**Hand-over after the customer visit: 100 kN spindle press drive**

The customer supplies drives to builders of joining presses for clinching, riveting and pressing-in. They want an electromechanical spindle press drive to sell as a unit, about 200 a year. Each builder fits his own servo motor.

**Work**
- 100 kN pressing force, 450 mm stroke, approach at 180 mm/s or more. Full force is only needed slowly.
- 12 million strokes, with the force rising to 100 kN over the last 5 mm.
- Tool up to 25 kg, mostly hanging down. Pull on the return, tool included, up to 5 kN. The tool must not turn.

**Room**
- With the ram home and the motor fitted: 1,450 x 320 x 185 mm, motor plugs not counted.
- At most 115 kg without the motor, for the builders' hoists.

**What it meets**
- Press frame: 20 mm plate, 65 mm bore, six M12 on a circle of 88.
- Tool: M30 x 2 stud with a 32 mm centring collar.
- Motor: 130 mm square, 300 long, pilot 110 x 6, four M8 on 145, shaft 24 x 58; 55 N m peak, 5,000 rpm at most.
- Some builders add a safety brake that must act on the spindle itself: pilot 100, four M8 on 145, hub bore 32 with a 10 mm key. Others leave it off.
- Controller: 24 V supply, press force as a signal within 0 to 10 V, and a home signal, all through one five-pin M8 socket, B-coded. No cable may travel with the ram; they have had too many break.

**Surroundings**
- Indoors, 10 to 40 °C, dust and oil mist, no washing down.
- Routine greasing must be possible with the drive in the press.

---

**Force, speed and the motor we are given**

I start with the motor, because it is fixed. A spindle of 10 mm lead at 80% efficiency needs 100,000 N x 0.010 m / (2π x 0.8) = 200 N m. The motor gives 55 N m, so there has to be a reduction. At 3:1 the motor would need about 70 N m, which it hasn't got. At 5:1, 180 mm/s would take 5,400 rpm, which is too fast. At 4:1, with losses, it needs 53 N m, and 180 mm/s takes 4,320 rpm. I rate the drive at 200 mm/s and 4,800 rpm. A bought planetary gearbox of 260 N m covers the 205 N m at its output.

Life decides the spindle. Over the last 5 mm it makes half a turn under a force that rises from zero, which wears it like 0.125 turns at full force. Twelve million strokes are therefore 1.5 million full-force turns. The ram has to pass the frame's 65 mm bore and the spindle has to run up inside the ram, so the spindle can be about 40 mm thick. An ordinary ball screw of 40 x 10 carries roughly 65 kN: 0.65³ = 0.27 million turns, or 2.2 million strokes. I take a planetary roller screw, 39 x 10, with a dynamic rating of 150 kN.

**Folding the drive**

In line, the ram and housing take 1,189 mm, the gearbox 82, the adapter 44 and the motor 300. That makes 1,615 mm before any coupling, against 1,450 allowed. So the gearbox lies beside the housing, pointing forward, and a toothed belt across the rear joins the two shafts. The motor then adds no length.

The housing is 115 mm square and the motor 130, so the shafts must be more than 57.5 + 65 = 122.5 mm apart. Two 44-tooth pulleys of 8 mm pitch with a stock 608 mm belt give 128 mm: 2 x 128 + 44 x 8 = 608. The motor clears the housing by 5.5 mm, and by 2.5 mm with the tensioner fully in. At 200 N m on a pitch diameter of 112 mm the belt pulls 3.6 kN. I choose a 50 mm wide belt with carbon cord; its rating for slow running at full torque still has to be confirmed with the belt maker.

The gearbox bolts through slots to a steel plate inside the belt case. The plate slides in a recess whose sides take the gearbox's torque, and a jack screw draws it out to tension the belt, 3 mm either way.

**Ram and guidance**

The ram is 50 mm across and 784 long, in 42CrMo4, bored 40.4 mm for the first 483 mm and solid beyond up to the tool's socket. It screws into a carrier that holds the roller nut. Its rear end bears there on a ring of 45.6 / 41 mm, 313 mm², so the pressure is 320 MPa against a yield of 650. That is the highest plain stress in the ram. The thread relief beside it, 45.8 / 40.4 mm, carries 274 MPa before its notch counts. The reliefs are round because every stroke loads them; their fatigue has to be worked out.

At full stroke 571 mm of ram stands beyond the bush. Taken as hollow all along and held rigidly in the bush, it buckles at π² x 210,000 x 173,600 / (4 x 571²) = 276 kN. With some give in the guides I estimate 260 kN.

The ram slides in a bronze bush, 120 mm long, and the carrier runs on two PTFE bands in the housing's honed 95 mm bore. Something must hold the spindle's 200 N m. A key in the ram itself would act at 25 mm, with 8 kN, and its groove would run through the wiper. I put a bronze key on the carrier instead, at 54.5 mm: 3.7 kN, spread over about 104 x 4 mm, or 9 MPa. It runs between two hardened rails let into the top of the housing under a long cover.

**Where the force goes, and how it is measured**

A load cell at the tool would need a cable that travels 450 mm, which is ruled out. So I measure at the spindle's fixed end. Four angular contact bearings in tandem take the press force and a fifth, turned round, takes the pull. Their outer rings push on a steel force ring, whose flange rests on a retainer screwed into the housing with M105 x 2. The ring's waist is 72 / 66 mm, 650 mm², so it carries 154 MPa. Strain gauges sit on it.

The clamping must not disturb the reading. The retainer clamps only the ring's flange. The ring's nose screws into a sleeve round the bearings and clamps them there, and the sleeve hangs free in the housing with 0.2 mm all round. The press force has no way past the waist. I expect about 0.63 mV/V, since the waist bends as well as shortens; calibration will settle that. A small board under the housing turns it into 1 V at no load and 9 V at 100 kN. An inductive switch sees the carrier at home. The board, its leads and the M8 socket stay still, under a flat cover no deeper than the belt case.

A separate roller bearing in the retainer holds the spindle against the belt's pull. Its rollers slide on a plain inner ring, so it takes no thrust. The pulley overhangs it by 62 mm, so the thrust bearings, 160 mm further on, still get a side force of about 0.4 times the pull.

From the retainer the force runs forward through the housing as tension, under 30 MPa even at the thread relief. Eight M8 screws of grade 12.9 hold the front block, 12.5 kN each or 342 MPa. The frame's six M12 carry 16.7 kN each. A handbook preload of about 29 kN per M8 keeps the block's joint shut; the fatigue of both sets is still to be calculated.

**Making 200 a year**

That number pays for no castings or dies, so every mechanical piece we make is cut from stock. The housing is thick C45 tube, turned, bored from both ends, milled square and honed. Both halves of the guide bore are bored while the turned outside is held, the rear half in one cut with the seats and the thread. Ram, carrier, force ring, retainer and front block are 42CrMo4, mostly turned. Belt case, lid, motor adapter and sensor cover are milled aluminium, which keeps weight down where little force passes. The long cover, the gaskets and the grease shield are laser-cut. Roller screw, gearbox, bearings, pulleys, belt, seals and connectors are bought.

**Putting it together and keeping it going**

Carrier, ram, sleeve, bearings and force ring are built up on the spindle, and the whole train slides in from the rear. The retainer follows, then the front block over the ram. The slide key goes in through the slot on top, then rails and cover. The belt case comes next, then plate, gearbox, and both pulleys with the belt. The belt is tensioned and the gearbox screws tightened before the motor adapter covers them. The board, its cover and the grease cap go on last.

With the ram home, a plastic cap on the side opens onto two grease nipples, for the nut and the slide key. A third, sunk in the front block, feeds the bush. The thrust bearings are greased for life.

**Check against the note**

- *100 kN, 450 mm:* the stroke is met; the force is to be tested. By calculation it takes 53 of the motor's 55 N m, which fails if the spindle's efficiency is below 77%; that efficiency, the belt's rating and the gearbox's permitted shaft load are still to be confirmed.
- *180 mm/s:* met by the gearing, 200 mm/s at 4,800 rpm; the gearbox's permitted input speed is to be confirmed.
- *12 million strokes:* met by rating for the screw and thrust bearings under the working loads alone, provided the full 5 kN pull ends early in the return; the bearings' preload, which acts through all 90 turns of a stroke, must be had from their maker and added to the sum; wear of guides, belt and gearbox, and fatigue at the threads, are to be tested. The screw lasts 1.5³ = 3.4 million turns and the bearings 1.56³ = 3.8; together about 1.9 million, or 15 million strokes. Three bearings in tandem would bring that down to about 11 million.
- *25 kg tool, 5 kN pull:* met. The reversed bearing has a static rating of 121 kN. Lying flat at full stroke, the tool bends the ram with about 140 N m, or 20 MPa against 650.
- *Tool must not turn:* met, by the slide key, within its running play of 0.16 mm, or 0.17 degrees.
- *Size:* met, 1,294 x 283 x 165 mm, with the motor inside that outline.
- *115 kg:* about 102 kg by adding up the pieces; to be weighed.
- *Frame, tool, motor:* the interfaces are met. The belt case's floor is only 6 mm thick where the gearbox is clamped to it; how stiffly it carries the motor's weight and the belt's pull is to be tested.
- *Brake:* pilot, screws, shaft and key are met, but the spindle ends 5 mm inside the lid's face, so the brake's hub must reach in. If the builders' brakes don't, the spindle must be longer; I have to ask them. The torque that the lid can hold is to be tested. The lid has the brake's seat, and 22 mm of keyed 32 mm shaft stands free for its hub. A flat cap closes the seat when there is no brake.
- *Signals, no travelling cable:* met in layout; the force signal is to be calibrated.
- *Greasing in the press:* met.
- *Dust, oil mist, 10 to 40 °C:* wiper, shaft seal and gaskets are provided; to be tested.

Some weak spots stay open until the customer says whether his builders can work with them. A process that holds 100 kN over 30 mm gets only about 0.6 million strokes. Long tools, and those loaded off centre, need a guide of their own. The rubber buffers, 3 mm beyond each end of the stroke, take homing speed only, so the controller must end every fast move. And a hanging tool may drive the roller screw backwards, so it relies on a brake, in the motor or on the spindle. One in the motor lets the tool fall if the belt breaks, which I don't accept: the manual must demand that a spring-applied brake on the spindle, or a catch in the press, holds a hanging tool whenever anyone can reach under it. Builders who leave the brake off have yet to agree to a catch.

design.py (build123d, millimetres) builds the pieces and their assembly, and ends with product, the parts list, where each made piece names the folder of its shop programs. Its other words: bodies: what moves as one, the first standing still; joins: how the copies of a body hold; joints: a tree, each at 0 in the pose drawn; stops: copies that meet at the end of a range; couples: gears, screws, belts and cables; cables: drawn only; order: each copy with the way it comes from, and how far; show: about six seconds of the product at work; stands: false if it is held, hung or bolted down; mounted: what a wall, door or bench holds; part_of: the larger machine; in_place: wound, tied or threaded where it sits; yearly: how many are made in a year; spec: the ratings, loads, sizes and flows of such a product; drives: what moves each axis; tools: tool points with their payload; unit: two parts of one bought reducer or screw. Part 1 of 3:

FILE: design.py
"""100 kN electromechanical spindle press drive, as sold without its servo motor.

Input hub > planetary gearbox 4:1 > toothed belt 1:1 > planetary roller screw, 10 mm lead > ram.
Pieces on the two shaft lines are built along their own Z, with X toward the gearbox and Y up.
"""
import math

from build123d import *


# ---------------------------------------------------------------- standard sizes
PITCH = {3: 0.5, 4: 0.7, 5: 0.8, 6: 1.0, 8: 1.25, 10: 1.5, 12: 1.75}
CORE = {3: 2.5, 4: 3.3, 5: 4.2, 6: 5.0, 8: 6.8, 10: 8.5, 12: 10.2}
CLEAR = {3: 3.4, 4: 4.5, 5: 5.5, 6: 6.6, 8: 9.0}
SINK = {5: 10.0, 6: 11.0, 8: 14.0}
CAP_HEAD = {5: 8.5, 6: 10.0, 8: 13.0, 12: 18.0}
SOCKET = {3: 2.0, 4: 3.0, 5: 4.0, 6: 5.0, 8: 6.0, 10: 8.0, 12: 10.0}
POINT = 0.3  # height of a 118 degree drill point, in diameters
MOUTH = 0.3  # chamfer on tapped and reamed holes
LEAD_IN = 0.8  # chamfer on seats, spigots and bores
SLIP = 0.03  # clearance of a pilot in its seat
PILOT_PLAY = 0.06  # the same for a large f7 pilot
EASY = 0.1  # clearance in a long or a hardened seat
PRESS = 0.08  # interference of the guide bush; its bore closes by as much
GRIP = 0.05  # interference of plugs and rubber parts
JOURNAL_FIT = 0.02  # m5 under the bearings' inner rings

# ---------------------------------------------------------------- the axis
# 42CrMo4 is bought quenched and tempered (yield 650 MPa); it works hardest where the ram's rear end bears on the carrier.
STROKE, OVERRUN = 450, 3  # the controller ends the stroke; the buffers take homing speed only
LEAD = 10  # 200 N m for 100 kN, 1,200 rpm for 200 mm/s
GEAR_RATIO = 4  # 53 N m and 4,800 rpm at the input hub
CENTRES = 128
COLLAR_D = 165
AXIS_Z = COLLAR_D / 2

# ---------------------------------------------------------------- housing
HOUSING_L, SQUARE, CORNER_D = 968, 115, 140
HALF = SQUARE / 2
BORE_D, ROOM_D, ROOM_L = 95, 98, 224  # honed guide bore, and the room in which the bearing sleeve hangs
SEAT_D, SEAT_L = 102.5, 50  # seat and shoulder for the force ring's flange
RETAINER_M, RETAINER_P, RETAINER_THREAD_L, RELIEF_W = 105, 2, 21, 4
SCALLOP_X, SCALLOP_L, SCALLOP_DEPTH, SCALLOP_R, SCALLOP_ANGLES = 832, 160, 4, 25, (45, 225)
CLOCK_X, CLOCK_M, CLOCK_W, CLOCK_DEPTH = 38, 8, 8.4, 4
CASE_SCREWS = [(61, a) for a in (45, 135, 225, 315)]  # radius and angle
CASE_DOWEL = (61, 145)
BLOCK_SCREWS = [(58, a + s) for a in (45, 135, 225, 315) for s in (-10, 10)]
BLOCK_DOWEL = (58, 135)
END_M, END_TAP, END_DOWEL_D, END_DOWEL_L = 8, 19, 6, 16
BREATHER_X, BREATHER_M, BREATHER_L = 922, 10, 9.5

# ---------------------------------------------------------------- slot cover and guide rails
COVER_X, COVER_L, COVER_W, COVER_R, COVER_T = 583, 700, 58, 22, 2
GASKET_T, GASKET_GAP = 1.5, 1  # closed-cell foam, squeezed by a third
ROW, STATION, WINDOW_D = 20.5, 128, 12
RAIL_SCREWS = [STATION * (k - 2.5) for k in range(6)]
RAIL_TAPS = [STATION * (k - 2) for k in range(5)]
COVER_ENDS = [(s * (COVER_L / 2 - 7), 0) for s in (-1, 1)]
COVER_WINDOWS = [(u, s * ROW) for u in RAIL_SCREWS for s in (-1, 1)]
COVER_SCREWS = [(u, s * ROW) for u in RAIL_TAPS for s in (-1, 1)] + COVER_ENDS
RAIL_L, RAIL_W, RAIL_T, RAIL_GAP, RAIL_M, COVER_M, COVER_TAP = 660, 18, 5, 16, 6, 3, 5
RAIL_EDGE = (RAIL_GAP + EASY) / 2
RAIL_ROW = ROW - RAIL_EDGE
RECESS_L, RECESS_W, RECESS_R = 672, 2 * (RAIL_EDGE + RAIL_W), 5.5
SLOT_X, SLOT_L, SLOT_W = 603, 600, 20

# ---------------------------------------------------------------- grease cap
CAP_X, CAP_DROP, CAP_L, CAP_W, CAP_T, CAP_R = 352, 18, 76, 38, 2.5, 2
PRY_L, PRY_W, PRY_H, PRY_R = 6, 10, 1.2, 3  # a notch for a screwdriver under each end
PORT_L, PORT_W, PORT_R, PLUG_H, PLUG_WALL = 56, 22, 6, 6, 3
CORD_D, CORD_ROOM, CORD_GROOVE_W, CORD_Z = 1.5, 1.3, 2, 3  # a greased O-ring, squeezed by 13%, seals and holds the cap

# ---------------------------------------------------------------- front block
BLOCK_L, SPIGOT_L, PILOT_D, PILOT_L = 104, 38, 65, 30  # pilot 65 f7 for the press frame
MOUNT_SCREWS = [(44, 45 + 60 * k) for k in range(6)]  # six M12 on a circle of 88
MOUNT_M, MOUNT_TAP, FRAME_T = 12, 24, 20
BLOCK_SINK = 40
BUSH_D, BUSH_L, BUSH_END, LIP_D = 60, 120, 100, 52
WIPER_D, WIPER_L = 58, 7
NIPPLE_Z, NIPPLE_M, NIPPLE_SINK_D, NIPPLE_SINK, NIPPLE_TAP = 53, 6, 12, 6, 7
GREASE_D, GREASE_W, GREASE_DEPTH = 4, 6, 1
BUFFER_D, BUFFER_BORE, BUFFER_T, BUFFER_SINK = 82, 62, 10, 3

# ---------------------------------------------------------------- roller screw, carrier and ram
SCREW_D, SCREW_REAR, SCREW_END = 39, -100, 877  # its end stays clear of the ram's bore floor until the rear buffer is flat
SHAFT_D, RADIAL_BORE, NECK_D, JOURNAL_D, SHOULDER_D, TIP_D = 32, 35, 38, 40, 54, 25
NUT_D, NUT_L, ROLLER_D, ROLLERS = 80, 100, 13, 10
RING_GEAR_D, RING_GEAR_Z, RING_GEAR_L, CAGE_T, ROLLER_PIN_D = 70, 4, 18, 6, 7
CARRIER_X, CARRIER_L, CARRIER_D = 268, 202, 94.6
CLAMP_M, CLAMP_P, CLAMP_L, CLAMP_BORE = 85, 2, 22, 58
CLAMP_PINS, CLAMP_PIN_D, PIN_DEPTH = [(35, a) for a in (45, 135, 225, 315)], 6, 10
NUT_X, NUT_MID = CARRIER_X + CLAMP_L, CLAMP_L + NUT_L / 2
NUT_KEY = (8, 7, 32)  # DIN 6885 A
BAND_D, BAND_W, BAND_Z = 91.9, 20, (26, 177)
KEY_Z, KEY_L, KEY_FLOOR, KEY_H, KEY_PLAY = 110, 120, 44, 13, 0.06
KEY_SCREWS, KEY_M, KEY_SINK, KEY_TAP = (24, 46), 6, 7, 12
NUT_GREASE_ANGLE, NUT_GREASE_FLOOR = 200, 44.3
FEED_Z, FEED_GROOVE_D, FEED_GROOVE_W = 100, 83, 4  # a second nipple feeds a groove round the nut, and through it the slide key
FEED_D, OUTLET_D, OUTLET_H = 2.5, 2, 10.5
RAM_Z, RAM_M, RAM_P, RAM_THREAD_L, RAM_LOCK_Z, RAM_LOCK_M = 137, 48, 1.5, 24, 171, 6
RAM_NOSE_D, RAM_NOSE_L, RAM_NOSE_EDGE = 46, 3, 0.2  # the end that bears on the carrier is turned below the thread's root
RAM_RELIEF_D, RAM_RELIEF_R, CARRIER_RELIEF_D, CARRIER_RELIEF_R = 45.8, 1.5, RAM_M + 0.5, 1.2  # every press stroke loads these two reliefs: round, with no tool marks
RAM_BORE, RAM_BORE_L = 40.4, 483
TIP_X, TIP_L, TIP_PLAY, TIP_VENTS, TIP_VENT_D = 856, 16, 0.4, [(16.3, a) for a in (45, 135, 225, 315)], 3
TIP_HUB_D, TIP_HUB_L = 29, 1.5  # a hub on each face keeps the vents off the screw's shoulder, either way round

# ---------------------------------------------------------------- the ram's outer end
# At full stroke a free end buckles at 260 kN: long tools, and those loaded off centre, run in a guide of their own.
RAM_D, RAM_PLAY = 50, 0.1  # the chrome takes 0.06 of the play
RAM_X, RAM_TIP = CARRIER_X + RAM_Z, 1189
RAM_L = RAM_TIP - RAM_X
FLATS, FLAT_Z, FLAT_W, FLAT_R, FLAT_TURN = 41, RAM_L - 12, 12, 0.5, 35  # a slim spanner tightens the ram in its carrier, and holds it against the tool
TOOL_M, TOOL_P, TOOL_DEPTH, TOOL_SEAT_D, TOOL_SEAT_L = 30, 2, 33, 32, 5  # tool face M30 x 2 with 32 H7

# ---------------------------------------------------------------- thrust bearings and force ring
# The retainer clamps only the force ring's flange. The ring's nose screws into the sleeve and clamps the outer rings there,
# and the sleeve hangs clear of the housing: neither clamp passes through the waist, and the press force has no other way.
RING_X, RING_L, RING_BORE = 30, 80, 66
WAIST_D, WAIST_FROM, WAIST_TO, WAIST_R = 72, SEAT_L - RING_X, 56, 2  # 0.63 mV/V at 100 kN
WAIST_MID = (WAIST_FROM + WAIST_TO) / 2
GAUGE_Z = 46  # the gauges lie toward the nose, where the flange's slip on the retainer doesn't reach them
RING_M, RING_P, RING_THREAD_END = 92, 1.5, 70  # tightened to 200 N m, so that the outer rings stay clamped at full force
GAUGE_ANGLES, GAUGE_L, GAUGE_SPAN, GAUGE_T = (315, 45, 135, 225), 14, 14, 0.4  # opposite gauges in series make one 350 ohm arm
TERMINAL_H, POTTING_D = 1.5, 82  # gauges, wires and solder joints lie under 3.5 or more of potting
SNAP_D, SNAP_L, SNAP_FOOT_D, SNAP_FOOT_L, SNAP_PLUG_D = 6.5, 6.5, 10, 4, 9  # M8 snap-in (IEC 61076-2-104); it stays inside the sleeve's diameter
# Four bearings in tandem take the press force (Ca 156 kN), and the rearmost, turned round, the pull. With the roller screw they last
# 1.9 million turns at 100 kN: 15 million strokes in which the force rises to 100 kN over 5 mm.
THRUST_D, THRUST_W, THRUST_X, THRUSTS, THRUST_RELIEF_D = 90, 20, RING_X + RING_L, 5, 76
THRUST_END = THRUST_X + THRUSTS * THRUST_W
SLEEVE_X, SLEEVE_D, SLEEVE_THREAD_L = RING_X + WAIST_TO + 2, ROOM_D - 0.4, 13
SLEEVE_L = CARRIER_X - OVERRUN - BUFFER_T + BUFFER_SINK - SLEEVE_X
SLEEVE_STEP, SLEEVE_NOSE_D, SLEEVE_BORE = ROOM_L - 2 - SLEEVE_X, 90, 66
HOOK_Z, HOOK_D, HOOK_DEPTH = 150, 8, 6  # hook spanners take the sleeve here, and the force ring by its slot
SPACER_D, SPACER_L, LOCKNUT_D, LOCKNUT_L, LOCKNUT_P = 56, 8, 62, 22, 1.5
RETAINER_X, RETAINER_PILOT_D, RETAINER_LIP_D = -21, 90, 44  # tightened to 200 N m, then locked by its set screw
RETAINER_PINS, RETAINER_PIN_D, RETAINER_PIN_DEPTH = [(36, a) for a in (45, 135, 225, 315)], 8, 7
# The pulley's bearing comes apart: its plain inner ring is pressed on alone, and the rollers slide on it, so it takes no press force.
RADIAL_D, RADIAL_W, RADIAL_X, RADIAL_RACE_D, RADIAL_RELIEF_D = 72, 17, -8, 44, 62
SHIELD_BORE, SHIELD_T = RADIAL_RACE_D + 1, 1  # with the shaft seal it keeps that bearing's grease in
CLIP_GROOVE_D, CLIP_GROOVE_W, CLIP_T = 75, 2.65, 2.5  # DIN 472
SEAL_D, SEAL_W, SEAL_X, TRACK_D, TRACK_L = 52, 7, -18, 40, 30

# ---------------------------------------------------------------- belt case, lid and tensioner
CASE_L, CASE_H, CASE_DEPTH, CASE_CORNER, CASE_EDGE = 270, 140, 94, 3, 2
CASE_MID = (CASE_L - CASE_H) / 2
STEP_Y, STEP_DEPTH = 62, 14
CASE_WALL, CASE_FLOOR, POCKET_R = 8, 22, 20
TOP_X, LOCK_M, BLANK_Y, BLANK_M, BLANK_TAP = -14, 10, 45, 6, 10
LID_T, LID_EDGE, LID_BLEND, LID_M, LID_SINK, LID_TAP = 11, 1, 9, 5, 5.5, 13
LID_SCREWS = [(CASE_MID + a * (CASE_L / 2 - 7.5), b * (CASE_H / 2 - 7.5)) for a in (-1, 1) for b in (-1, 1)]
LID_DOWELS = [(CASE_MID + u, b * (CASE_H - CASE_WALL) / 2) for u, b in ((-50, -1), (30, 1))]  # the lid fits one way round only
SMALL_DOWEL_D, SMALL_DOWEL_L = 4, 8
BRAKE_SEAT_D, BRAKE_SEAT_L, BRAKE_BORE = 100, 4, 64  # seat 100 H7 for an optional safety brake, whose hub reaches in to the screw's keyed end
BRAKE_SCREWS, BRAKE_M = [(72.5, a) for a in (45, 135, 225, 315)], 8
BRAKE_CAP_SCREWS, BRAKE_CAP_M = [(41, a) for a in (0, 90, 180, 270)], 4
PLATE_W, PLATE_T, PLATE_R, TENSION, JACK_M = 108, 10, 11, 3, 6
PLATE_SINK, PLATE_PLAY = 2, 0.2  # the plate slides in a recess, whose sides take the gearbox's torque
PLATE_X = PLATE_SINK - CASE_FLOOR

# ---------------------------------------------------------------- belt drive: stock parts, profile H8M to ISO 13050
TEETH, BELT_PITCH, BELT_W, BELT_BACK = 44, 8, 50, 2.6
BELT_TOOTH, BELT_TOOTH_R, BELT_ROOT_R = 3.38, 2.55, 0.76
GROOVE_DEPTH, GROOVE_R, GROOVE_TIP_R = 3.6, 2.63, 0.98
PULLEY_D, PULLEY_W, PULLEY_L, PULLEY_X = 110.7, 54, 60, -92  # each bush is clamped where its pulley lines up with the other
FLANGE_D, FLANGE_T, FLANGE_FLARE, RIM_D, HUB_RECESS_D = 119, 1.5, 15, 97, 91
TAPER_D, TAPER_L, TAPER_ANGLE = 70, 32, 4  # taper bush 2012
TAPER_SCREWS, TAPER_M, TAPER_P, TAPER_SCREW_L = [(33.5, a) for a in (0, 180)], 11.1, 1.8, 22  # 7/16 BSW x 7/8 inch
SHAFT_KEY, SHAFT_KEY_X, SHAFT_KEY_DEPTH = (10, 8, 36), PULLEY_X + PULLEY_L / 2, 5  # DIN 6885 A
SCREW_KEY, SCREW_KEY_X = (10, 8, 56), -70  # it runs on along the 22 of shaft that stand free for a safety brake
CENTRE_M, CENTRE_TAP = 8, 19  # in both shaft ends; on the screw it holds the brake's hub

# ---------------------------------------------------------------- gearbox and motor adapter
GEAR_W, GEAR_L, GEAR_CORNER_D, GEAR_WAIST, GEAR_FLANGE_T, GEAR_REAR_T = 115, 82, 146, 116, 17, 13
GEAR_SCREWS, GEAR_M = [(65, a) for a in (45, 135, 225, 315)], 8
GEAR_PILOT_D, GEAR_PILOT_L, GEAR_SPIGOT_D, GEAR_SPIGOT_L = 80, 18, 80, 4
SUN_D, GEAR_FACE_Z, GEAR_FACE_W, PLANET_PIN_D = 32, 32, 24, 14
HUB_D, HUB_BORE, HUB_GAP_D = 40, 24, 54
OUTPUT_END, OUTPUT_SHOULDER = -69, -27
ADAPTER_W, ADAPTER_L, ADAPTER_R, ADAPTER_X = 120, 44, 10, GEAR_L - STEP_DEPTH
# servo motor face: pilot 110 up to 6 high, four M8 on 145, shaft 24 up to 58 long
MOTOR_PILOT_D, MOTOR_PILOT_L, MOTOR_SHAFT_ROOM, MOTOR_M, MOTOR_TAP = 110, 7, 60, 8, 16
MOTOR_SCREWS = [(72.5, a) for a in (45, 135, 225, 315)]
ADAPTER_SCREWS = [(a * u, b * v) for u, v in ((35, 51), (51, 35)) for a in (-1, 1) for b in (-1, 1)]
ADAPTER_M, ADAPTER_SINK = 5, 8
ACCESS_Z, ACCESS_Y, ACCESS_M, ACCESS_TAP, ACCESS_DEPTH = 24, 16, 10, 12, 44  # reaches the hub's clamp screw

# ---------------------------------------------------------------- electronics under the housing, within the belt case's height
BOX_X, BOX_L, BOX_W, BOX_WALL, BOX_TOP, BOX_R = 170, 260, 64, 9, 1.5, 6
BOX_H = CASE_H / 2 - HALF - GASKET_GAP
BOX_SCREWS = [(u * (BOX_L / 2 - 10), s * (BOX_W - BOX_WALL) / 2) for u in (-1, 0, 1) for s in (-1, 1)]
BOX_M, BOX_TAP = 3, 6
LEAD_X, LEAD_D, CABLE_D = RING_X + WAIST_MID, 16, 2
GROMMET_L, GROMMET_D, GROMMET_LIP, GROMMET_BORE = 6, 19, 1.5, SNAP_PLUG_D - 0.3
SWITCH_X, SWITCH_M, SWITCH_P, SWITCH_L, SWITCH_THREAD_L, SWITCH_GAP = 272, 8, 1, 18, 14, 1  # the gap is set by its thread and nut
SOCKET_U, SOCKET_H, SOCKET_M, SOCKET_P = 50, BOX_H / 2, 8, 1  # it faces away from the motor
BOARD_U, BOARD_L, BOARD_W, BOARD_T, BOARD_Z, BOARD_HOLE_D, POST_D = -30, 80, 44, 1.6, 2, 3.2, 6
BOARD_SCREWS = [(a * (BOARD_L / 2 - 4), b * (BOARD_W / 2 - 4)) for a in (-1, 1) for b in (-1, 1)]
BOARD_POSTS = [(BOARD_U + u, v) for u, v in BOARD_SCREWS]
# pins, place and turn of the board's three sockets, JST GH
HEADERS = {"Supply": (5, (36, 6), 90), "Bridge": (4, (-36, 0), 270), "Switch": (3, (36, -6), 90)}
HEADER_PITCH, HEADER_DEPTH, HEADER_H = 1.25, 4, 4.25


# ================================================================ helpers
def polar(radius, angle):
    return radius * math.cos(math.radians(angle)), radius * math.sin(math.radians(angle))


def spots(pattern):
    return [polar(*p) for p in pattern]


def contour(start, *steps, way=1):
    """Corners (r, z) of a stepped round. A step: diameter, the z it runs to, chamfers at its start and end."""
    points, z = [], start
    for d, to, first, last in ((*step, 0, 0)[:4] for step in steps):
        r = d / 2
        points += [(r - way * first, z), (r, z + first)] if first else [(r, z)]
        points += [(r, to - last), (r - way * last, to)] if last else [(r, to)]
        z = to
    return [p for p, q in zip(points, [None, *points]) if p != q]


def bore(start, *steps):
    return contour(start, *steps, way=-1)


def section(outside, inside=None):
    """Half section of a turned piece, to be revolved about Z."""
    inside = inside or [(0, outside[0][1]), (0, outside[-1][1])]
    return Plane.XZ * Face(Wire.make_polygon([*outside, *reversed(inside)]))


def radial(angle, radius, z):
    """A place on a round piece that looks outward, with its X along the axis."""
    return Location(Plane((*polar(radius, angle), z), x_dir=(0, 0, 1), z_dir=(*polar(1, angle), 0)))


def underside(z):
    """The face at z that looks toward -Z; Y is mirrored on it."""
    return Plane((0, 0, z), x_dir=(1, 0, 0), z_dir=(0, 0, -1))


class Drilled(BasePartObject):
    """A hole down from each place, in steps of (diameter, depth), with a chamfered mouth and the drill's point."""

    def __init__(self, *steps, mouth=0.0, point=True):
        corners = bore(0, (*steps[0], mouth), *steps[1:])
        tip = steps[-1][1] + point * POINT * steps[-1][0]
        outline = [(0, 0, 0), *[(r, 0, -z) for r, z in corners], (0, 0, -tip)]
        super().__init__(Solid.revolve(Face(Wire.make_polygon(outline)), 360, Axis.Z), mode=Mode.SUBTRACT)


def countersink(size):
    """Takes the head of an ISO 10642 screw 0.1 under the face."""
    return 2.24 * size + 0.2


def core_depth(size, depth):
    return depth + 2 * PITCH[size]


class Tapped(Drilled):
    def __init__(self, size, depth):
        super().__init__((size, depth), (CORE[size], core_depth(size, depth)), mouth=MOUTH)


class Reamed(Drilled):
    def __init__(self, d, depth):
        super().__init__((d, depth), (d - 0.2, depth + 1), mouth=MOUTH)


class Through(Drilled):
    def __init__(self, d, depth, mouth=0.0):
        super().__init__((d, depth), mouth=mouth, point=False)


def square_section(width, corner_d):
    with BuildSketch(mode=Mode.PRIVATE) as shape:
        Rectangle(width, width)
        Circle(corner_d / 2, mode=Mode.INTERSECT)
    return shape.sketch


# ================================================================ housing and what closes it
HOUSING_BORE = bore(0, (RETAINER_M, RETAINER_THREAD_L, 0.5), (RETAINER_M + 0.5, RETAINER_THREAD_L + RELIEF_W),
                    (SEAT_D, SEAT_L, 0.2), (ROOM_D, ROOM_L, 0.5), (BORE_D, HOUSING_L, LEAD_IN, LEAD_IN))
SCALLOP_FLAT = SCALLOP_L - 2 * math.sqrt(SCALLOP_R**2 - (SCALLOP_R - SCALLOP_DEPTH) ** 2)


def make_housing():
    with BuildPart() as housing:
        revolve(section(contour(0, (CORNER_D, HOUSING_L)), HOUSING_BORE), Axis.Z)
        extrude(square_section(SQUARE, 2 * CORNER_D), amount=HOUSING_L, mode=Mode.INTERSECT)
        for angle in SCALLOP_ANGLES:
            middle = (*polar(CORNER_D / 2 - SCALLOP_DEPTH + SCALLOP_R, angle), SCALLOP_X)
            with BuildSketch(Plane(middle, x_dir=(0, 0, 1), z_dir=(*polar(1, angle + 90), 0))):
                SlotCenterToCenter(SCALLOP_FLAT, 2 * SCALLOP_R)
            extrude(amount=HALF, both=True, mode=Mode.SUBTRACT)
        # top: the rails' recess and the slot for the slide key
        top = Plane(radial(90, HALF, COVER_X))
        with BuildSketch(top):
            RectangleRounded(RECESS_L, RECESS_W, RECESS_R)
        extrude(amount=-RAIL_T, mode=Mode.SUBTRACT)
        with BuildSketch(Plane(radial(90, HALF, SLOT_X))):
            SlotOverall(SLOT_L, SLOT_W)
        extrude(amount=-HALF / 2, mode=Mode.SUBTRACT)
        with Locations(top.offset(-RAIL_T)), Locations(*COVER_WINDOWS):
            Through(RAIL_M, HALF / 2, MOUTH)
        with Locations(top), Locations(*COVER_ENDS):
            Tapped(COVER_M, COVER_TAP)
        # near side: the grease port and the screw that clocks the force ring
        with BuildSketch(Plane(radial(180, HALF, CAP_X))), Locations((0, -CAP_DROP)):
            RectangleRounded(PORT_L, PORT_W, PORT_R)
        extrude(amount=-HALF / 2, mode=Mode.SUBTRACT)
        chamfer(housing.edges(Select.LAST).filter_by_position(Axis.X, -HALF - 0.1, -HALF + 0.1), LEAD_IN)
        with Locations(radial(180, HALF, CLOCK_X)):
            Through(CLOCK_M, HALF / 2, MOUTH)
        # underside: sensor lead, home switch, breather, and the screws of the board and its cover
        with Locations(radial(270, HALF, LEAD_X)):
            Through(LEAD_D, HALF / 2, MOUTH)
        with Locations(radial(270, HALF, SWITCH_X)):
            Through(SWITCH_M, HALF / 2, MOUTH)
        with Locations(radial(270, HALF, BREATHER_X)):
            Through(BREATHER_M, HALF / 2, MOUTH)
        with Locations(radial(270, HALF, BOX_X)), Locations(*BOX_SCREWS, *BOARD_POSTS):
            Tapped(BOX_M, BOX_TAP)
        # ends
        for screws, dowel, z, turn in ((CASE_SCREWS, CASE_DOWEL, 0, 180), (BLOCK_SCREWS, BLOCK_DOWEL, HOUSING_L, 0)):
            with Locations(*[Location((*p, z), (turn, 0, 0)) for p in spots(screws)]):
                Tapped(END_M, END_TAP)
            with Locations(Location((*polar(*dowel), z), (turn, 0, 0))):
                Drilled((END_DOWEL_D, END_DOWEL_L / 2 + 0.5), mouth=MOUTH)
    return housing.part


def make_guide_rail():
    """Along X, with the hardened working edge at Y = 0."""
    with BuildPart() as rail:
        Box(RAIL_L, RAIL_W, RAIL_T, align=(Align.CENTER, Align.MIN, Align.MAX))
        with Locations(*[(u, RAIL_ROW) for u in RAIL_SCREWS]):
            Through(CLEAR[RAIL_M], RAIL_T)
        with Locations(*[(u, RAIL_ROW) for u in RAIL_TAPS]):
            Through(COVER_M, RAIL_T, MOUTH)
    return rail.part


def cover_outline():
    with BuildSketch(mode=Mode.PRIVATE) as outline:
        RectangleRounded(COVER_L, COVER_W, COVER_R)
        with Locations(*COVER_WINDOWS):
            Circle(WINDOW_D / 2, mode=Mode.SUBTRACT)
        with Locations(*COVER_SCREWS):
            Circle(CLEAR[COVER_M] / 2, mode=Mode.SUBTRACT)
    return outline.sketch


def make_slot_cover():
    with BuildPart() as cover:
        extrude(cover_outline(), amount=COVER_T)
    return cover.part


def make_cover_gasket():
    with BuildPart() as gasket:
        extrude(cover_outline(), amount=GASKET_T)
        with BuildSketch():
            SlotOverall(RAIL_L, SLOT_W)
        extrude(amount=GASKET_T, mode=Mode.SUBTRACT)
    return gasket.part


def in_port(inset):
    """Length, width and corner radius of an outline so far inside the grease port."""
    return PORT_L - 2 * inset, PORT_W - 2 * inset, PORT_R - inset


PLUG, PLUG_HOLLOW = in_port(EASY), in_port(PLUG_WALL)


def make_grease_cap():
    """A flat cap with a hollow plug, which points along +Z into the port."""
    with BuildPart() as cap:
        with BuildSketch():
            RectangleRounded(CAP_L, CAP_W, CAP_R)
        extrude(amount=-CAP_T)
        with BuildSketch(), GridLocations(CAP_L, 0, 2, 1):
            RectangleRounded(2 * PRY_L, PRY_W, PRY_R)
        extrude(amount=-PRY_H, mode=Mode.SUBTRACT)
        with BuildSketch():
            RectangleRounded(*PLUG)
        extrude(amount=PLUG_H)
        chamfer(cap.edges().group_by(Axis.Z)[-1], 0.5)
        with BuildSketch():
            RectangleRounded(*PLUG_HOLLOW)
        extrude(amount=PLUG_H, mode=Mode.SUBTRACT)
        with BuildSketch(Plane.XY.offset(CORD_Z)):
            Rectangle(CAP_L, CAP_W)
            RectangleRounded(*in_port(CORD_ROOM), mode=Mode.SUBTRACT)
        extrude(amount=CORD_GROOVE_W / 2, both=True, mode=Mode.SUBTRACT)
    return cap.part


def make_cap_seal():
    """An O-ring, as it lies in the cap's groove."""
    with BuildSketch(mode=Mode.PRIVATE) as groove:
        RectangleRounded(*in_port(CORD_ROOM - CORD_D / 2))
    path = groove.wire()
    with BuildPart() as seal:
        with BuildSketch(Plane(path @ 0, z_dir=path % 0)):
            Circle(CORD_D / 2)
        sweep(path=path)
    return seal.part


# ================================================================ front block
BLOCK_END = BLOCK_L + PILOT_L
BLOCK_OUTSIDE = contour(-SPIGOT_L, (BORE_D - SLIP, 0, LEAD_IN), (CORNER_D, BLOCK_L), (PILOT_D - PILOT_PLAY, BLOCK_END, 0, LEAD_IN))
BLOCK_BORE = bore(-SPIGOT_L, (BUFFER_D, BUFFER_SINK - SPIGOT_L, 0.5), (BUSH_D + 1, BUSH_END - BUSH_L), (BUSH_D, BUSH_END, 0.5),
                  (LIP_D, BLOCK_END - WIPER_L), (WIPER_D, BLOCK_END, 0, 0.5))


def make_front_block():
    with BuildPart() as block:
        revolve(section(BLOCK_OUTSIDE, BLOCK_BORE), Axis.Z)
        extrude(square_section(SQUARE, 2 * CORNER_D), amount=BLOCK_END, both=True, mode=Mode.INTERSECT)
        with Locations((0, 0, BLOCK_L)):
            with Locations(*spots(MOUNT_SCREWS)):
                Tapped(MOUNT_M, MOUNT_TAP)
            with Locations(*spots(BLOCK_SCREWS)):
                Drilled((SINK[END_M], BLOCK_SINK), (CLEAR[END_M], BLOCK_L), point=False)
        with Locations(Location(polar(*BLOCK_DOWEL), (180, 0, 0))):
            Drilled((END_DOWEL_D + SLIP, END_DOWEL_L / 2 + 1), mouth=MOUTH)
        with Locations(radial(180, HALF, NIPPLE_Z)):
            Drilled((NIPPLE_SINK_D, NIPPLE_SINK), (NIPPLE_M, NIPPLE_SINK + NIPPLE_TAP), (CORE[NIPPLE_M], HALF - BUSH_D / 2 + 1))
    return block.part


BUSH_GROOVE = NIPPLE_Z - (BUSH_END - BUSH_L) - GREASE_W / 2
BUSH_OUTSIDE = contour(0, (BUSH_D + PRESS, BUSH_GROOVE, LEAD_IN), (BUSH_D - 2 * GREASE_DEPTH, BUSH_GROOVE + GREASE_W), (BUSH_D + PRESS, BUSH_L, 0, LEAD_IN))
BUSH_BORE = RAM_D + 0.1  # as turned: pressed in, it leaves 0.06 on the chromed ram
BUSH_INSIDE = bore(0, (BUSH_BORE, BUSH_GROOVE, LEAD_IN), (RAM_D + 2 * GREASE_DEPTH, BUSH_GROOVE + GREASE_W), (BUSH_BORE, BUSH_L, 0, LEAD_IN))


def make_guide_bush():
    with BuildPart() as bush:
        revolve(section(BUSH_OUTSIDE, BUSH_INSIDE), Axis.Z)
        with Locations(*[radial(a, BUSH_D / 2, BUSH_GROOVE + GREASE_W / 2) for a in (0, 180)]):
            Through(GREASE_D, BUSH_D / 4)
    return bush.part


def make_buffer():
    with BuildPart() as buffer:
        with BuildSketch():
            Circle(BUFFER_D / 2 - 0.1)
            Circle(BUFFER_BORE / 2, mode=Mode.SUBTRACT)
        extrude(amount=BUFFER_T)
    return buffer.part


# ================================================================ carrier and ram
RAM_SEAT_Z = RAM_Z + RAM_THREAD_L + RELIEF_W
CARRIER_OUTSIDE = contour(0, (CARRIER_D, BAND_Z[0], LEAD_IN), (BAND_D, BAND_Z[0] + BAND_W), (CARRIER_D, BAND_Z[1]), (BAND_D, BAND_Z[1] + BAND_W),
                          (CARRIER_D, CARRIER_L, 0, LEAD_IN))
CARRIER_BORE = bore(0, (CLAMP_M, CLAMP_L - RELIEF_W, 0.5), (CLAMP_M + 0.5, CLAMP_L), (NUT_D, FEED_Z - FEED_GROOVE_W / 2, LEAD_IN),
                    (FEED_GROOVE_D, FEED_Z + FEED_GROOVE_W / 2), (NUT_D, CLAMP_L + NUT_L), (RAM_BORE + 0.6, RAM_Z),
                    (CARRIER_RELIEF_D, RAM_Z + RELIEF_W), (RAM_M, RAM_SEAT_Z - 1), (RAM_D, CARRIER_L, 0, LEAD_IN))


def make_nut_carrier():
    with BuildPart() as carrier:
        revolve(section(CARRIER_OUTSIDE, CARRIER_BORE), Axis.Z)
        relief = carrier.edges().filter_by(GeomType.CIRCLE).filter_by(lambda e: abs(e.radius - CARRIER_RELIEF_D / 2) < 0.01)
        fillet(relief.sort_by(Axis.Z)[0], CARRIER_RELIEF_R)
        with BuildSketch(Plane(radial(90, KEY_FLOOR, KEY_Z))):
            SlotOverall(KEY_L, RAIL_GAP)
        extrude(amount=KEY_H, mode=Mode.SUBTRACT)
        with BuildSketch(Plane(radial(90, KEY_FLOOR, NUT_MID))):
            SlotOverall(NUT_KEY[2], NUT_KEY[0])
        extrude(amount=-KEY_H, mode=Mode.SUBTRACT)
        with Locations(*[radial(90, KEY_FLOOR, KEY_Z + u) for u in KEY_SCREWS]):
            Tapped(KEY_M, KEY_TAP)
        with Locations(radial(270, CARRIER_D / 2, RAM_LOCK_Z)):
            Through(RAM_LOCK_M, CARRIER_D / 2)
        with Locations(*[radial(NUT_GREASE_ANGLE, CARRIER_D / 2, z) for z in (NUT_MID, FEED_Z)]):
            Drilled((NIPPLE_SINK_D, CARRIER_D / 2 - NUT_GREASE_FLOOR), (NIPPLE_M, CARRIER_D / 4), point=False)
        with Locations(radial(90, KEY_FLOOR, FEED_Z)):
            Through(FEED_D, KEY_H)
    return carrier.part


CLAMP_OUTSIDE = contour(0, (CLAMP_M, CLAMP_L - RELIEF_W - 1, 1.2, 1.2), (NUT_D - 1, CLAMP_L, 0, 0.5))
CLAMP_INSIDE = bore(0, (CLAMP_BORE, CLAMP_L, 0.5, 0.5))


def make_clamp_ring():
    with BuildPart() as ring:
        revolve(section(CLAMP_OUTSIDE, CLAMP_INSIDE), Axis.Z)
        with Locations(underside(0)), Locations(*spots(CLAMP_PINS)):
            Drilled((CLAMP_PIN_D, PIN_DEPTH))
    return ring.part


def make_slide_key():
    with BuildPart() as key:
        with BuildSketch():
            SlotOverall(KEY_L - KEY_PLAY, RAIL_GAP - KEY_PLAY)
        extrude(amount=KEY_H)
        chamfer(key.edges().filter_by(Plane.XY), 0.5)
        with Locations(*[(u, 0, KEY_H) for u in KEY_SCREWS]):
            CounterBoreHole(CLEAR[KEY_M] / 2, SINK[KEY_M] / 2, KEY_SINK)
        # grease comes up from the carrier, and leaves by both flanks onto the rails
        with Locations(underside(0)), Locations((FEED_Z - KEY_Z, 0)):
            Drilled((FEED_D, OUTLET_H + 0.5))
        with Locations(Location((FEED_Z - KEY_Z, -RAIL_GAP / 2, OUTLET_H), (90, 0, 0))):
            Through(OUTLET_D, RAIL_GAP)
    return key.part


RAM_OUTSIDE = contour(0, (RAM_NOSE_D, RAM_NOSE_L, RAM_NOSE_EDGE), (RAM_M, RAM_THREAD_L + RELIEF_W, 1), (RAM_D - RAM_PLAY, RAM_L, 0.5, 1))
RAM_INSIDE = bore(0, (RAM_BORE, RAM_BORE_L, MOUTH))
TOOL_FLOOR = RAM_L - TOOL_DEPTH
TOOL_SOCKET = bore(TOOL_FLOOR, (TOOL_M + 0.5, TOOL_FLOOR + RELIEF_W), (TOOL_M, RAM_L - TOOL_SEAT_L), (TOOL_SEAT_D, RAM_L, 0, LEAD_IN))


def make_ram():
    """Hollow as far as the screw reaches, and solid from there to the tool's socket."""
    with BuildPart() as ram:
        revolve(section(RAM_OUTSIDE, [*RAM_INSIDE, (0, RAM_BORE_L), (0, TOOL_FLOOR), *TOOL_SOCKET]), Axis.Z)
        with BuildSketch(Plane.XZ), Locations((RAM_RELIEF_D / 2, RAM_THREAD_L)):
            RectangleRounded(RAM_D, RELIEF_W, RAM_RELIEF_R, align=Align.MIN)
        revolve(axis=Axis.Z, mode=Mode.SUBTRACT)
        with BuildSketch(Plane.XZ), Locations(*[(s * (FLATS + RAM_D) / 2, FLAT_Z) for s in (-1, 1)]):
            RectangleRounded(RAM_D, FLAT_W, FLAT_R)
        extrude(amount=RAM_D, both=True, mode=Mode.SUBTRACT)
    return ram.part


TIP_OUTSIDE = contour(0, (TIP_HUB_D, TIP_HUB_L), (RAM_BORE - TIP_PLAY, TIP_L - TIP_HUB_L, LEAD_IN, LEAD_IN), (TIP_HUB_D, TIP_L))
TIP_INSIDE = bore(0, (TIP_D + 0.1, TIP_L, 0.5, 0.5))


def make_tip_ring():
    with BuildPart() as ring:
        revolve(section(TIP_OUTSIDE, TIP_INSIDE), Axis.Z)
        with Locations((0, 0, TIP_L)), Locations(*spots(TIP_VENTS)):
            Through(TIP_VENT_D, TIP_L)
    return ring.part


# ================================================================ the screw's fixed end
SLEEVE_OUTSIDE = contour(0, (SLEEVE_D, SLEEVE_STEP, 0.5, LEAD_IN), (SLEEVE_NOSE_D, SLEEVE_L, 0, LEAD_IN))
SLEEVE_INSIDE = bore(0, (RING_M, SLEEVE_THREAD_L, 0.5), (RING_M + 0.5, SLEEVE_THREAD_L + RELIEF_W), (THRUST_D, THRUST_END - SLEEVE_X, 0.2),
                     (THRUST_RELIEF_D, THRUST_END - SLEEVE_X + 3), (SLEEVE_BORE, SLEEVE_L - BUFFER_SINK), (BUFFER_D, SLEEVE_L, 0, 0.5))


def make_bearing_sleeve():
    with BuildPart() as sleeve:
        revolve(section(SLEEVE_OUTSIDE, SLEEVE_INSIDE), Axis.Z)
        with Locations(*[radial(a, SLEEVE_NOSE_D / 2, HOOK_Z) for a in (0, 180)]):
            Drilled((HOOK_D, HOOK_DEPTH))
    return sleeve.part


SPACER_OUTSIDE = contour(0, (SPACER_D, SPACER_L, 0.5, 0.5))
SPACER_INSIDE = bore(0, (JOURNAL_D + 0.1, SPACER_L, 0.5, 0.5))


def make_bearing_spacer():
    with BuildPart() as spacer:
        revolve(section(SPACER_OUTSIDE, SPACER_INSIDE), Axis.Z)
    return spacer.part


RING_FLANGE_D, RING_NOSE_D = SEAT_D - PILOT_PLAY, THRUST_D - PILOT_PLAY
RING_OUTSIDE = contour(0, (RING_FLANGE_D, WAIST_FROM, 0.5, 0.5), (WAIST_D, WAIST_TO), (RING_M, RING_THREAD_END, 0, (RING_M - RING_NOSE_D) / 2),
                       (RING_NOSE_D, RING_L, 0, 0.5))
RING_INSIDE = bore(0, (RING_BORE, RING_L - 2, 0.5), (THRUST_RELIEF_D, RING_L, 0, 0.5))


def make_force_ring():
    """All the press force passes through its thin waist, where the strain gauges are bonded."""
    with BuildPart() as ring:
        revolve(section(RING_OUTSIDE, RING_INSIDE), Axis.Z)
        fillet(ring.edges().filter_by(GeomType.CIRCLE).filter_by(lambda e: abs(e.radius - WAIST_D / 2) < 0.01), WAIST_R)
        with Locations(radial(180, SEAT_D / 2 - CLOCK_DEPTH, WAIST_FROM / 2)):
            Box(WAIST_FROM + 2, CLOCK_W, SEAT_D, align=(Align.CENTER, Align.CENTER, Align.MIN), mode=Mode.SUBTRACT)
    return ring.part


RETAINER_OUTSIDE = contour(RETAINER_X, (RETAINER_PILOT_D - SLIP, 1, LEAD_IN), (RETAINER_M, RETAINER_THREAD_L - 2, 1.2, (RETAINER_M - RING_FLANGE_D) / 2),
                           (RING_FLANGE_D, RING_X, 0, LEAD_IN))
CLIP_X = RADIAL_X + RADIAL_W + SHIELD_T
RETAINER_INSIDE = bore(RETAINER_X, (RETAINER_LIP_D, SEAL_X, 0.5), (SEAL_D, RADIAL_X - 2, 0, LEAD_IN), (RADIAL_RELIEF_D, RADIAL_X), (RADIAL_D, CLIP_X),
                       (CLIP_GROOVE_D, CLIP_X + CLIP_GROOVE_W), (RADIAL_D, RING_X, 0, LEAD_IN))


def make_retainer():
    with BuildPart() as retainer:
        revolve(section(RETAINER_OUTSIDE, RETAINER_INSIDE), Axis.Z)
        with Locations(underside(RETAINER_X)), Locations(*spots(RETAINER_PINS)):
            Drilled((RETAINER_PIN_D, RETAINER_PIN_DEPTH))
    return retainer.part


def make_grease_shield():
    with BuildPart() as shield:
        with BuildSketch():
            Circle(RADIAL_D / 2 - 0.2)
            Circle(SHIELD_BORE / 2, mode=Mode.SUBTRACT)
        extrude(amount=SHIELD_T)
    return shield.part


# ================================================================ belt case
def case_outline():
    with BuildSketch(mode=Mode.PRIVATE) as outline:
        with Locations((CASE_MID, 0)):
            Rectangle(CASE_L, CASE_H)
        chamfer(outline.vertices(), CASE_CORNER)
    return outline.sketch


def case_seat():
    """The raised part of the front, which lies on the housing."""
    with BuildSketch(mode=Mode.PRIVATE) as seat:
        add(case_outline())
        split(bisect_by=Plane.YZ.offset(STEP_Y), keep=Keep.BOTTOM)
    return seat.sketch


POCKET = (CASE_L - 2 * CASE_WALL, CASE_H - 2 * CASE_WALL, POCKET_R)
PLATE_RECESS = (PLATE_W + 4 * TENSION, PLATE_W + PLATE_PLAY, PLATE_R - 0.5)
JACK_X, GEAR_OPENING = PLATE_X - PLATE_T / 2, GEAR_PILOT_D + 0.4


def make_belt_case():
    with BuildPart() as case:
        extrude(Pos(0, 0, -STEP_DEPTH) * case_outline(), amount=CASE_DEPTH - STEP_DEPTH, dir=(0, 0, -1))
        extrude(case_seat(), amount=STEP_DEPTH, dir=(0, 0, -1))
        chamfer(case.edges().group_by(Axis.Z)[-1], CASE_EDGE)
        with BuildSketch(Plane.XY.offset(-CASE_FLOOR)), Locations((CASE_MID, 0)):
            RectangleRounded(*POCKET)
        extrude(amount=-CASE_DEPTH, mode=Mode.SUBTRACT)
        # seat on the housing
        Through(RETAINER_PILOT_D, CASE_FLOOR, LEAD_IN)
        with Locations(*spots(CASE_SCREWS)):
            Through(CLEAR[END_M], CASE_FLOOR)
        with Locations(polar(*CASE_DOWEL)):
            Reamed(END_DOWEL_D + SLIP, END_DOWEL_L / 2 + 1)
        # recess and slots in which plate and gearbox slide to tension the belt
        with BuildSketch(Plane.XY.offset(PLATE_X)), Locations((CENTRES + TENSION, 0)):
            RectangleRounded(*PLATE_RECESS)
        extrude(amount=-PLATE_SINK, mode=Mode.SUBTRACT)
        with BuildSketch(), Locations((CENTRES, 0)):
            SlotCenterToCenter(2 * TENSION, GEAR_OPENING)
            with Locations(*spots(GEAR_SCREWS)):
                SlotCenterToCenter(2 * TENSION, CLEAR[GEAR_M])
        extrude(amount=-CASE_FLOOR, mode=Mode.SUBTRACT)
        with Locations(radial(0, CASE_MID + CASE_L / 2, JACK_X)):
            Through(CLEAR[JACK_M], CASE_WALL + 2, (countersink(JACK_M) - CLEAR[JACK_M]) / 2)
        # top: the retainer's lock screw and two threads for a cable bracket
        with Locations(radial(90, CASE_H / 2, TOP_X)):
            Through(LOCK_M, CASE_H / 2, MOUTH)
            with Locations((0, BLANK_Y), (0, -BLANK_Y)):
                Tapped(BLANK_M, BLANK_TAP)
        # rim
        with Locations(*[Location((*p, -CASE_DEPTH), (180, 0, 0)) for p in LID_SCREWS]):
            Tapped(LID_M, LID_TAP)
        with Locations(*[Location((*p, -CASE_DEPTH), (180, 0, 0)) for p in LID_DOWELS]):
            Reamed(SMALL_DOWEL_D, SMALL_DOWEL_L / 2 + 0.5)
    return case.part


def lid_outline():
    with BuildSketch(mode=Mode.PRIVATE) as outline:
        add(case_outline())
        Circle(COLLAR_D / 2)
        fillet(outline.vertices().filter_by(lambda v: abs(math.hypot(v.X, v.Y) - COLLAR_D / 2) < 0.01 and abs(v.X * v.Y) > 1), LID_BLEND)
    return outline.sketch


def make_case_lid():
    """Its outside is at Z = 0. The round collar takes an optional safety brake."""
    with BuildPart() as lid:
        extrude(lid_outline(), amount=LID_T)
        chamfer(lid.edges().group_by(Axis.Z)[0], LID_EDGE)
        with Locations(underside(0)):
            Drilled((BRAKE_SEAT_D, BRAKE_SEAT_L), (BRAKE_BORE, LID_T), mouth=0.5, point=False)
            with Locations(*LID_SCREWS):
                Drilled((SINK[LID_M], LID_SINK), (CLEAR[LID_M], LID_T), point=False)
            with Locations(*spots(BRAKE_SCREWS)):
                Through(BRAKE_M, LID_T, MOUTH)
            with Locations(*spots(BRAKE_CAP_SCREWS)):
                Through(BRAKE_CAP_M, LID_T)
        with Locations(*[(*p, LID_T) for p in LID_DOWELS]):
            Reamed(SMALL_DOWEL_D + SLIP, SMALL_DOWEL_L / 2 + 1)
    return lid.part


BRAKE_CAP_OUTSIDE = contour(0, (BRAKE_SEAT_D - 0.2, BRAKE_SEAT_L, 0.5, 0.5))


def make_brake_cap():
    with BuildPart() as cap:
        revolve(section(BRAKE_CAP_OUTSIDE), Axis.Z)
        with Locations(underside(0)), Locations(*spots(BRAKE_CAP_SCREWS)):
            CounterSinkHole(CLEAR[BRAKE_CAP_M] / 2, countersink(BRAKE_CAP_M) / 2, counter_sink_angle=90)
    return cap.part


def make_tension_plate():
    with BuildPart() as plate:
        with BuildSketch():
            RectangleRounded(PLATE_W, PLATE_W, PLATE_R)
        extrude(amount=-PLATE_T)
        Through(GEAR_PILOT_D, PLATE_T, LEAD_IN)
        with Locations(*spots(GEAR_SCREWS)):
            Through(GEAR_M, PLATE_T, MOUTH)
        with Locations(radial(0, PLATE_W / 2, -PLATE_T / 2)):
            Through(JACK_M, PLATE_W / 2, MOUTH)
    return plate.part


def make_motor_adapter():
    with BuildPart() as adapter:
        with BuildSketch():
            RectangleRounded(ADAPTER_W, ADAPTER_W, ADAPTER_R)
        extrude(amount=ADAPTER_L)
        chamfer(adapter.edges().filter_by(Plane.XY), 0.5)
        with Locations((0, 0, ADAPTER_L)):
            Drilled((MOTOR_PILOT_D, MOTOR_PILOT_L), (HUB_GAP_D, ADAPTER_L), mouth=0.5, point=False)
            with Locations(*spots(MOTOR_SCREWS)):
                Tapped(MOTOR_M, MOTOR_TAP)
            with Locations(*ADAPTER_SCREWS):
                CounterBoreHole(CLEAR[ADAPTER_M] / 2, SINK[ADAPTER_M] / 2, ADAPTER_SINK)
        with Locations(underside(0)):
            Through(GEAR_SPIGOT_D, GEAR_SPIGOT_L + 1, LEAD_IN)
        with Locations(radial(0, ADAPTER_W / 2, ACCESS_Z)), Locations((0, -ACCESS_Y)):
            Drilled((ACCESS_M, ACCESS_TAP), (CORE[ACCESS_M], ACCESS_DEPTH), mouth=MOUTH)
    return adapter.part


# ================================================================ electronics
BOX_INSIDE = (BOX_L - 2 * BOX_WALL, BOX_W - 2 * BOX_WALL, BOX_R)
SOCKET_AT = Location((SOCKET_U, BOX_W / 2, SOCKET_H), (-90, 0, 0))


def make_sensor_cover():
    """A flat tray along X, with its rim on Z = 0."""
    with BuildPart() as cover:
        with BuildSketch():
            RectangleRounded(BOX_L, BOX_W, BOX_R)
        extrude(amount=BOX_H)
        chamfer(cover.edges().group_by(Axis.Z)[-1], 0.5)
        with BuildSketch():
            RectangleRounded(*BOX_INSIDE)
        extrude(amount=BOX_H - BOX_TOP, mode=Mode.SUBTRACT)
        with Locations((0, 0, BOX_H)), Locations(*BOX_SCREWS):
            CounterSinkHole(CLEAR[BOX_M] / 2, countersink(BOX_M) / 2, counter_sink_angle=90)
        with Locations(SOCKET_AT):
            Through(SOCKET_M, BOX_WALL + 1, MOUTH)
    return cover.part


def make_sensor_gasket():
    with BuildPart() as gasket:
        with BuildSketch():
            RectangleRounded(BOX_L, BOX_W, BOX_R)
            RectangleRounded(*BOX_INSIDE, mode=Mode.SUBTRACT)
            with Locations(*BOX_SCREWS):
                Circle(CLEAR[BOX_M] / 2, mode=Mode.SUBTRACT)
        extrude(amount=GASKET_T)
    return gasket.part


def make_board_spacer():
    with BuildPart() as spacer:
        revolve(section(contour(0, (POST_D, BOARD_Z)), bore(0, (BOARD_HOLE_D, BOARD_Z))), Axis.Z)
    return spacer.part


def make_amplifier_board():
    with BuildPart() as board:
        with BuildSketch():
            Rectangle(BOARD_L, BOARD_W)
            with Locations(*BOARD_SCREWS):
                Circle(BOARD_HOLE_D / 2, mode=Mode.SUBTRACT)
        extrude(amount=BOARD_T)
    return board.part


# ================================================================ bought: the roller screw set
def keyway(key, z):
    """The cutter's room for a pulley's key, on the side of +Y."""
    with BuildSketch(Plane(radial(90, SHAFT_D / 2 - SHAFT_KEY_DEPTH, z)), mode=Mode.PRIVATE) as slot:
        SlotOverall(key[2], key[0])
    return slot.sketch


LOCKNUT_X = THRUST_X - SPACER_L - LOCKNUT_L
TIP_CLIP_D, TIP_CLIP_T = 23.9, 1.2  # DIN 471

def make_roller_screw():
    with BuildPart() as screw:
        clip = TIP_X + TIP_L
        outside = contour(SCREW_REAR, (SHAFT_D, RADIAL_X - TRACK_L, 1), (RADIAL_BORE + JOURNAL_FIT, RADIAL_X + RADIAL_W, 0.5), (NECK_D, LOCKNUT_X - 4),
                          (JOURNAL_D, THRUST_X - 2, 1), (JOURNAL_D + JOURNAL_FIT, THRUST_END), (SHOULDER_D, THRUST_END + 14, 0.5, 1), (SCREW_D - 2, THRUST_END + 24),
                          (SCREW_D, TIP_X, 1, 1), (TIP_D, clip), (TIP_CLIP_D, clip + TIP_CLIP_T + 0.1), (TIP_D, SCREW_END, 0, 1))
        revolve(section(outside), Axis.Z)
        with Locations(underside(SCREW_REAR)):
            Tapped(CENTRE_M, CENTRE_TAP)
        extrude(keyway(SCREW_KEY, SCREW_KEY_X), amount=SHAFT_D, mode=Mode.SUBTRACT)
    return screw.part


NUT_BORE, ORBIT_R, ROLLER_PLAY = SCREW_D + 2 * ROLLER_D, (SCREW_D + ROLLER_D) / 2, 0.1
THREAD_Z = RING_GEAR_Z + RING_GEAR_L


def make_roller_nut():
    with BuildPart() as nut:
        revolve(section(contour(0, (NUT_D - SLIP, NUT_L, 1, 1)), bore(0, (RING_GEAR_D, THREAD_Z), (NUT_BORE, NUT_L - THREAD_Z), (RING_GEAR_D, NUT_L))), Axis.Z)
        with BuildSketch(Plane(radial(90, NUT_D / 2 - 4, NUT_L / 2))):
            SlotOverall(NUT_KEY[2], NUT_KEY[0])
        extrude(amount=NUT_KEY[1], mode=Mode.SUBTRACT)
        with Locations(radial(NUT_GREASE_ANGLE, NUT_D / 2, NUT_L / 2)):
            Through(GREASE_D, NUT_D / 4)
    return nut.part


def make_roller():
    with BuildPart() as roller:
        pin, toothed = RING_GEAR_Z + 1, RING_GEAR_Z + CAGE_T + 1.1
        revolve(section(contour(pin, (ROLLER_PIN_D, toothed), (ROLLER_D - 0.6, THREAD_Z), (ROLLER_D - ROLLER_PLAY, NUT_L - THREAD_Z),
                                (ROLLER_D - 0.6, NUT_L - toothed), (ROLLER_PIN_D, NUT_L - pin))), Axis.Z)
    return roller.part


def make_ring_gear():
    """With the rim that keeps the spacer ring in."""
    with BuildPart() as gear:
        revolve(section(contour(0, (RING_GEAR_D, THREAD_Z)), bore(0, (NUT_BORE - 9, RING_GEAR_Z + 0.9), (NUT_BORE - 0.4, THREAD_Z))), Axis.Z)
    return gear.part


def make_roller_cage():
    with BuildPart() as cage:
        with BuildSketch():
            Circle(NUT_BORE / 2 - 1)
            Circle(SCREW_D / 2 + 1, mode=Mode.SUBTRACT)
            with PolarLocations(ORBIT_R, ROLLERS):
                Circle((ROLLER_PIN_D + ROLLER_PLAY) / 2, mode=Mode.SUBTRACT)
        extrude(amount=CAGE_T)
    return cage.part


# ================================================================ bought: the planetary gearbox, Z = 0 at its flange
GEAR_PLAY = 0.1
RING_D = SUN_D * (GEAR_RATIO - 1)
GEAR_FACE_END = GEAR_FACE_Z + GEAR_FACE_W
HUB_END, HUB_FLOOR = GEAR_L + ADAPTER_L - MOTOR_PILOT_L - 1, GEAR_L + ADAPTER_L - MOTOR_SHAFT_ROOM
OUTPUT_D, INPUT_D = 50, 44


def make_gearbox_housing():
    with BuildPart() as housing:
        extrude(square_section(GEAR_W, GEAR_CORNER_D), amount=GEAR_L)
        with BuildSketch(Plane.XY.offset(GEAR_FLANGE_T)):
            Circle(GEAR_CORNER_D)
            Rectangle(GEAR_WAIST, GEAR_WAIST, rotation=45, mode=Mode.SUBTRACT)
        extrude(amount=GEAR_L - GEAR_FLANGE_T - GEAR_REAR_T, mode=Mode.SUBTRACT)
        revolve(section(contour(-GEAR_PILOT_L, (GEAR_PILOT_D - SLIP, 0, LEAD_IN), (GEAR_SPIGOT_D - SLIP, GEAR_L + GEAR_SPIGOT_L, 0, LEAD_IN))), Axis.Z)
        room = bore(-GEAR_PILOT_L, (SHAFT_D + 8 + GEAR_PLAY, -12), (OUTPUT_D + GEAR_PLAY, GEAR_FACE_Z - 14), (RING_D, GEAR_FACE_END + 8),
                    (INPUT_D + GEAR_PLAY, GEAR_L), (HUB_D + GEAR_PLAY, GEAR_L + GEAR_SPIGOT_L))
        revolve(section(room), Axis.Z, mode=Mode.SUBTRACT)
        with Locations((0, 0, GEAR_FLANGE_T)), Locations(*spots(GEAR_SCREWS)):
            Through(CLEAR[GEAR_M], GEAR_FLANGE_T)
        with Locations((0, 0, GEAR_L)):
            with Locations(*spots(GEAR_SCREWS)):
                Through(CAP_HEAD[GEAR_M] + 0.5, GEAR_REAR_T)
            with Locations(*ADAPTER_SCREWS):
                Through(ADAPTER_M, GEAR_REAR_T - 1)
    return housing.part


def make_gearbox_output():
    with BuildPart() as output:
        revolve(section(contour(OUTPUT_END, (SHAFT_D, OUTPUT_SHOULDER, 1), (SHAFT_D + 8, GEAR_PLAY - 12, 0.5), (OUTPUT_D, GEAR_FACE_Z - 14 + GEAR_PLAY),
                                (RING_D - 8, GEAR_FACE_Z - GEAR_PLAY))), Axis.Z)
        with BuildSketch(Plane.XY.offset(GEAR_FACE_Z - GEAR_PLAY)), PolarLocations(SUN_D, 3):
            Circle(PLANET_PIN_D / 2)
        extrude(amount=GEAR_FACE_W + 2 * GEAR_PLAY)
        revolve(section(contour(GEAR_FACE_END + GEAR_PLAY, (RING_D - 8, GEAR_FACE_END + 6)), bore(GEAR_FACE_END + GEAR_PLAY, (SUN_D + 2, GEAR_FACE_END + 6))), Axis.Z)
        extrude(keyway(SHAFT_KEY, SHAFT_KEY_X + STEP_DEPTH), amount=SHAFT_D, mode=Mode.SUBTRACT)
        with Locations(underside(OUTPUT_END)):
            Tapped(CENTRE_M, CENTRE_TAP)
    return output.part


def make_gearbox_planet():
    with BuildPart() as planet:
        revolve(section(contour(0, (SUN_D - GEAR_PLAY, GEAR_FACE_W, 0.5, 0.5)), bore(0, (PLANET_PIN_D + GEAR_PLAY, GEAR_FACE_W))), Axis.Z)
    return planet.part


def make_gearbox_input():
    """The sun and the slit hub that clamps the motor's shaft."""
    with BuildPart() as sun:
        outside = contour(GEAR_FACE_Z, (SUN_D - GEAR_PLAY, GEAR_FACE_END + 8), (INPUT_D, GEAR_L - GEAR_PLAY), (HUB_D, HUB_END, 0, LEAD_IN))
        revolve(section(outside, [(0, GEAR_FACE_Z), (0, HUB_FLOOR), *bore(HUB_FLOOR, (HUB_BORE, HUB_END, 0, LEAD_IN))]), Axis.Z)
        with Locations((0, 0, HUB_END)):
            Box(1.5, HUB_D, 26, align=(Align.CENTER, Align.MIN, Align.MAX), mode=Mode.SUBTRACT)
    return sun.part


# ================================================================ bought: bearings, seals, belt and fittings
BALL_D, BALLS, BALL_ORBIT = 11, 14, (JOURNAL_D + THRUST_D) / 4
LOW, HIGH = BALL_D - 2, 3  # how far a ring's two shoulders stay from the balls' pitch diameter
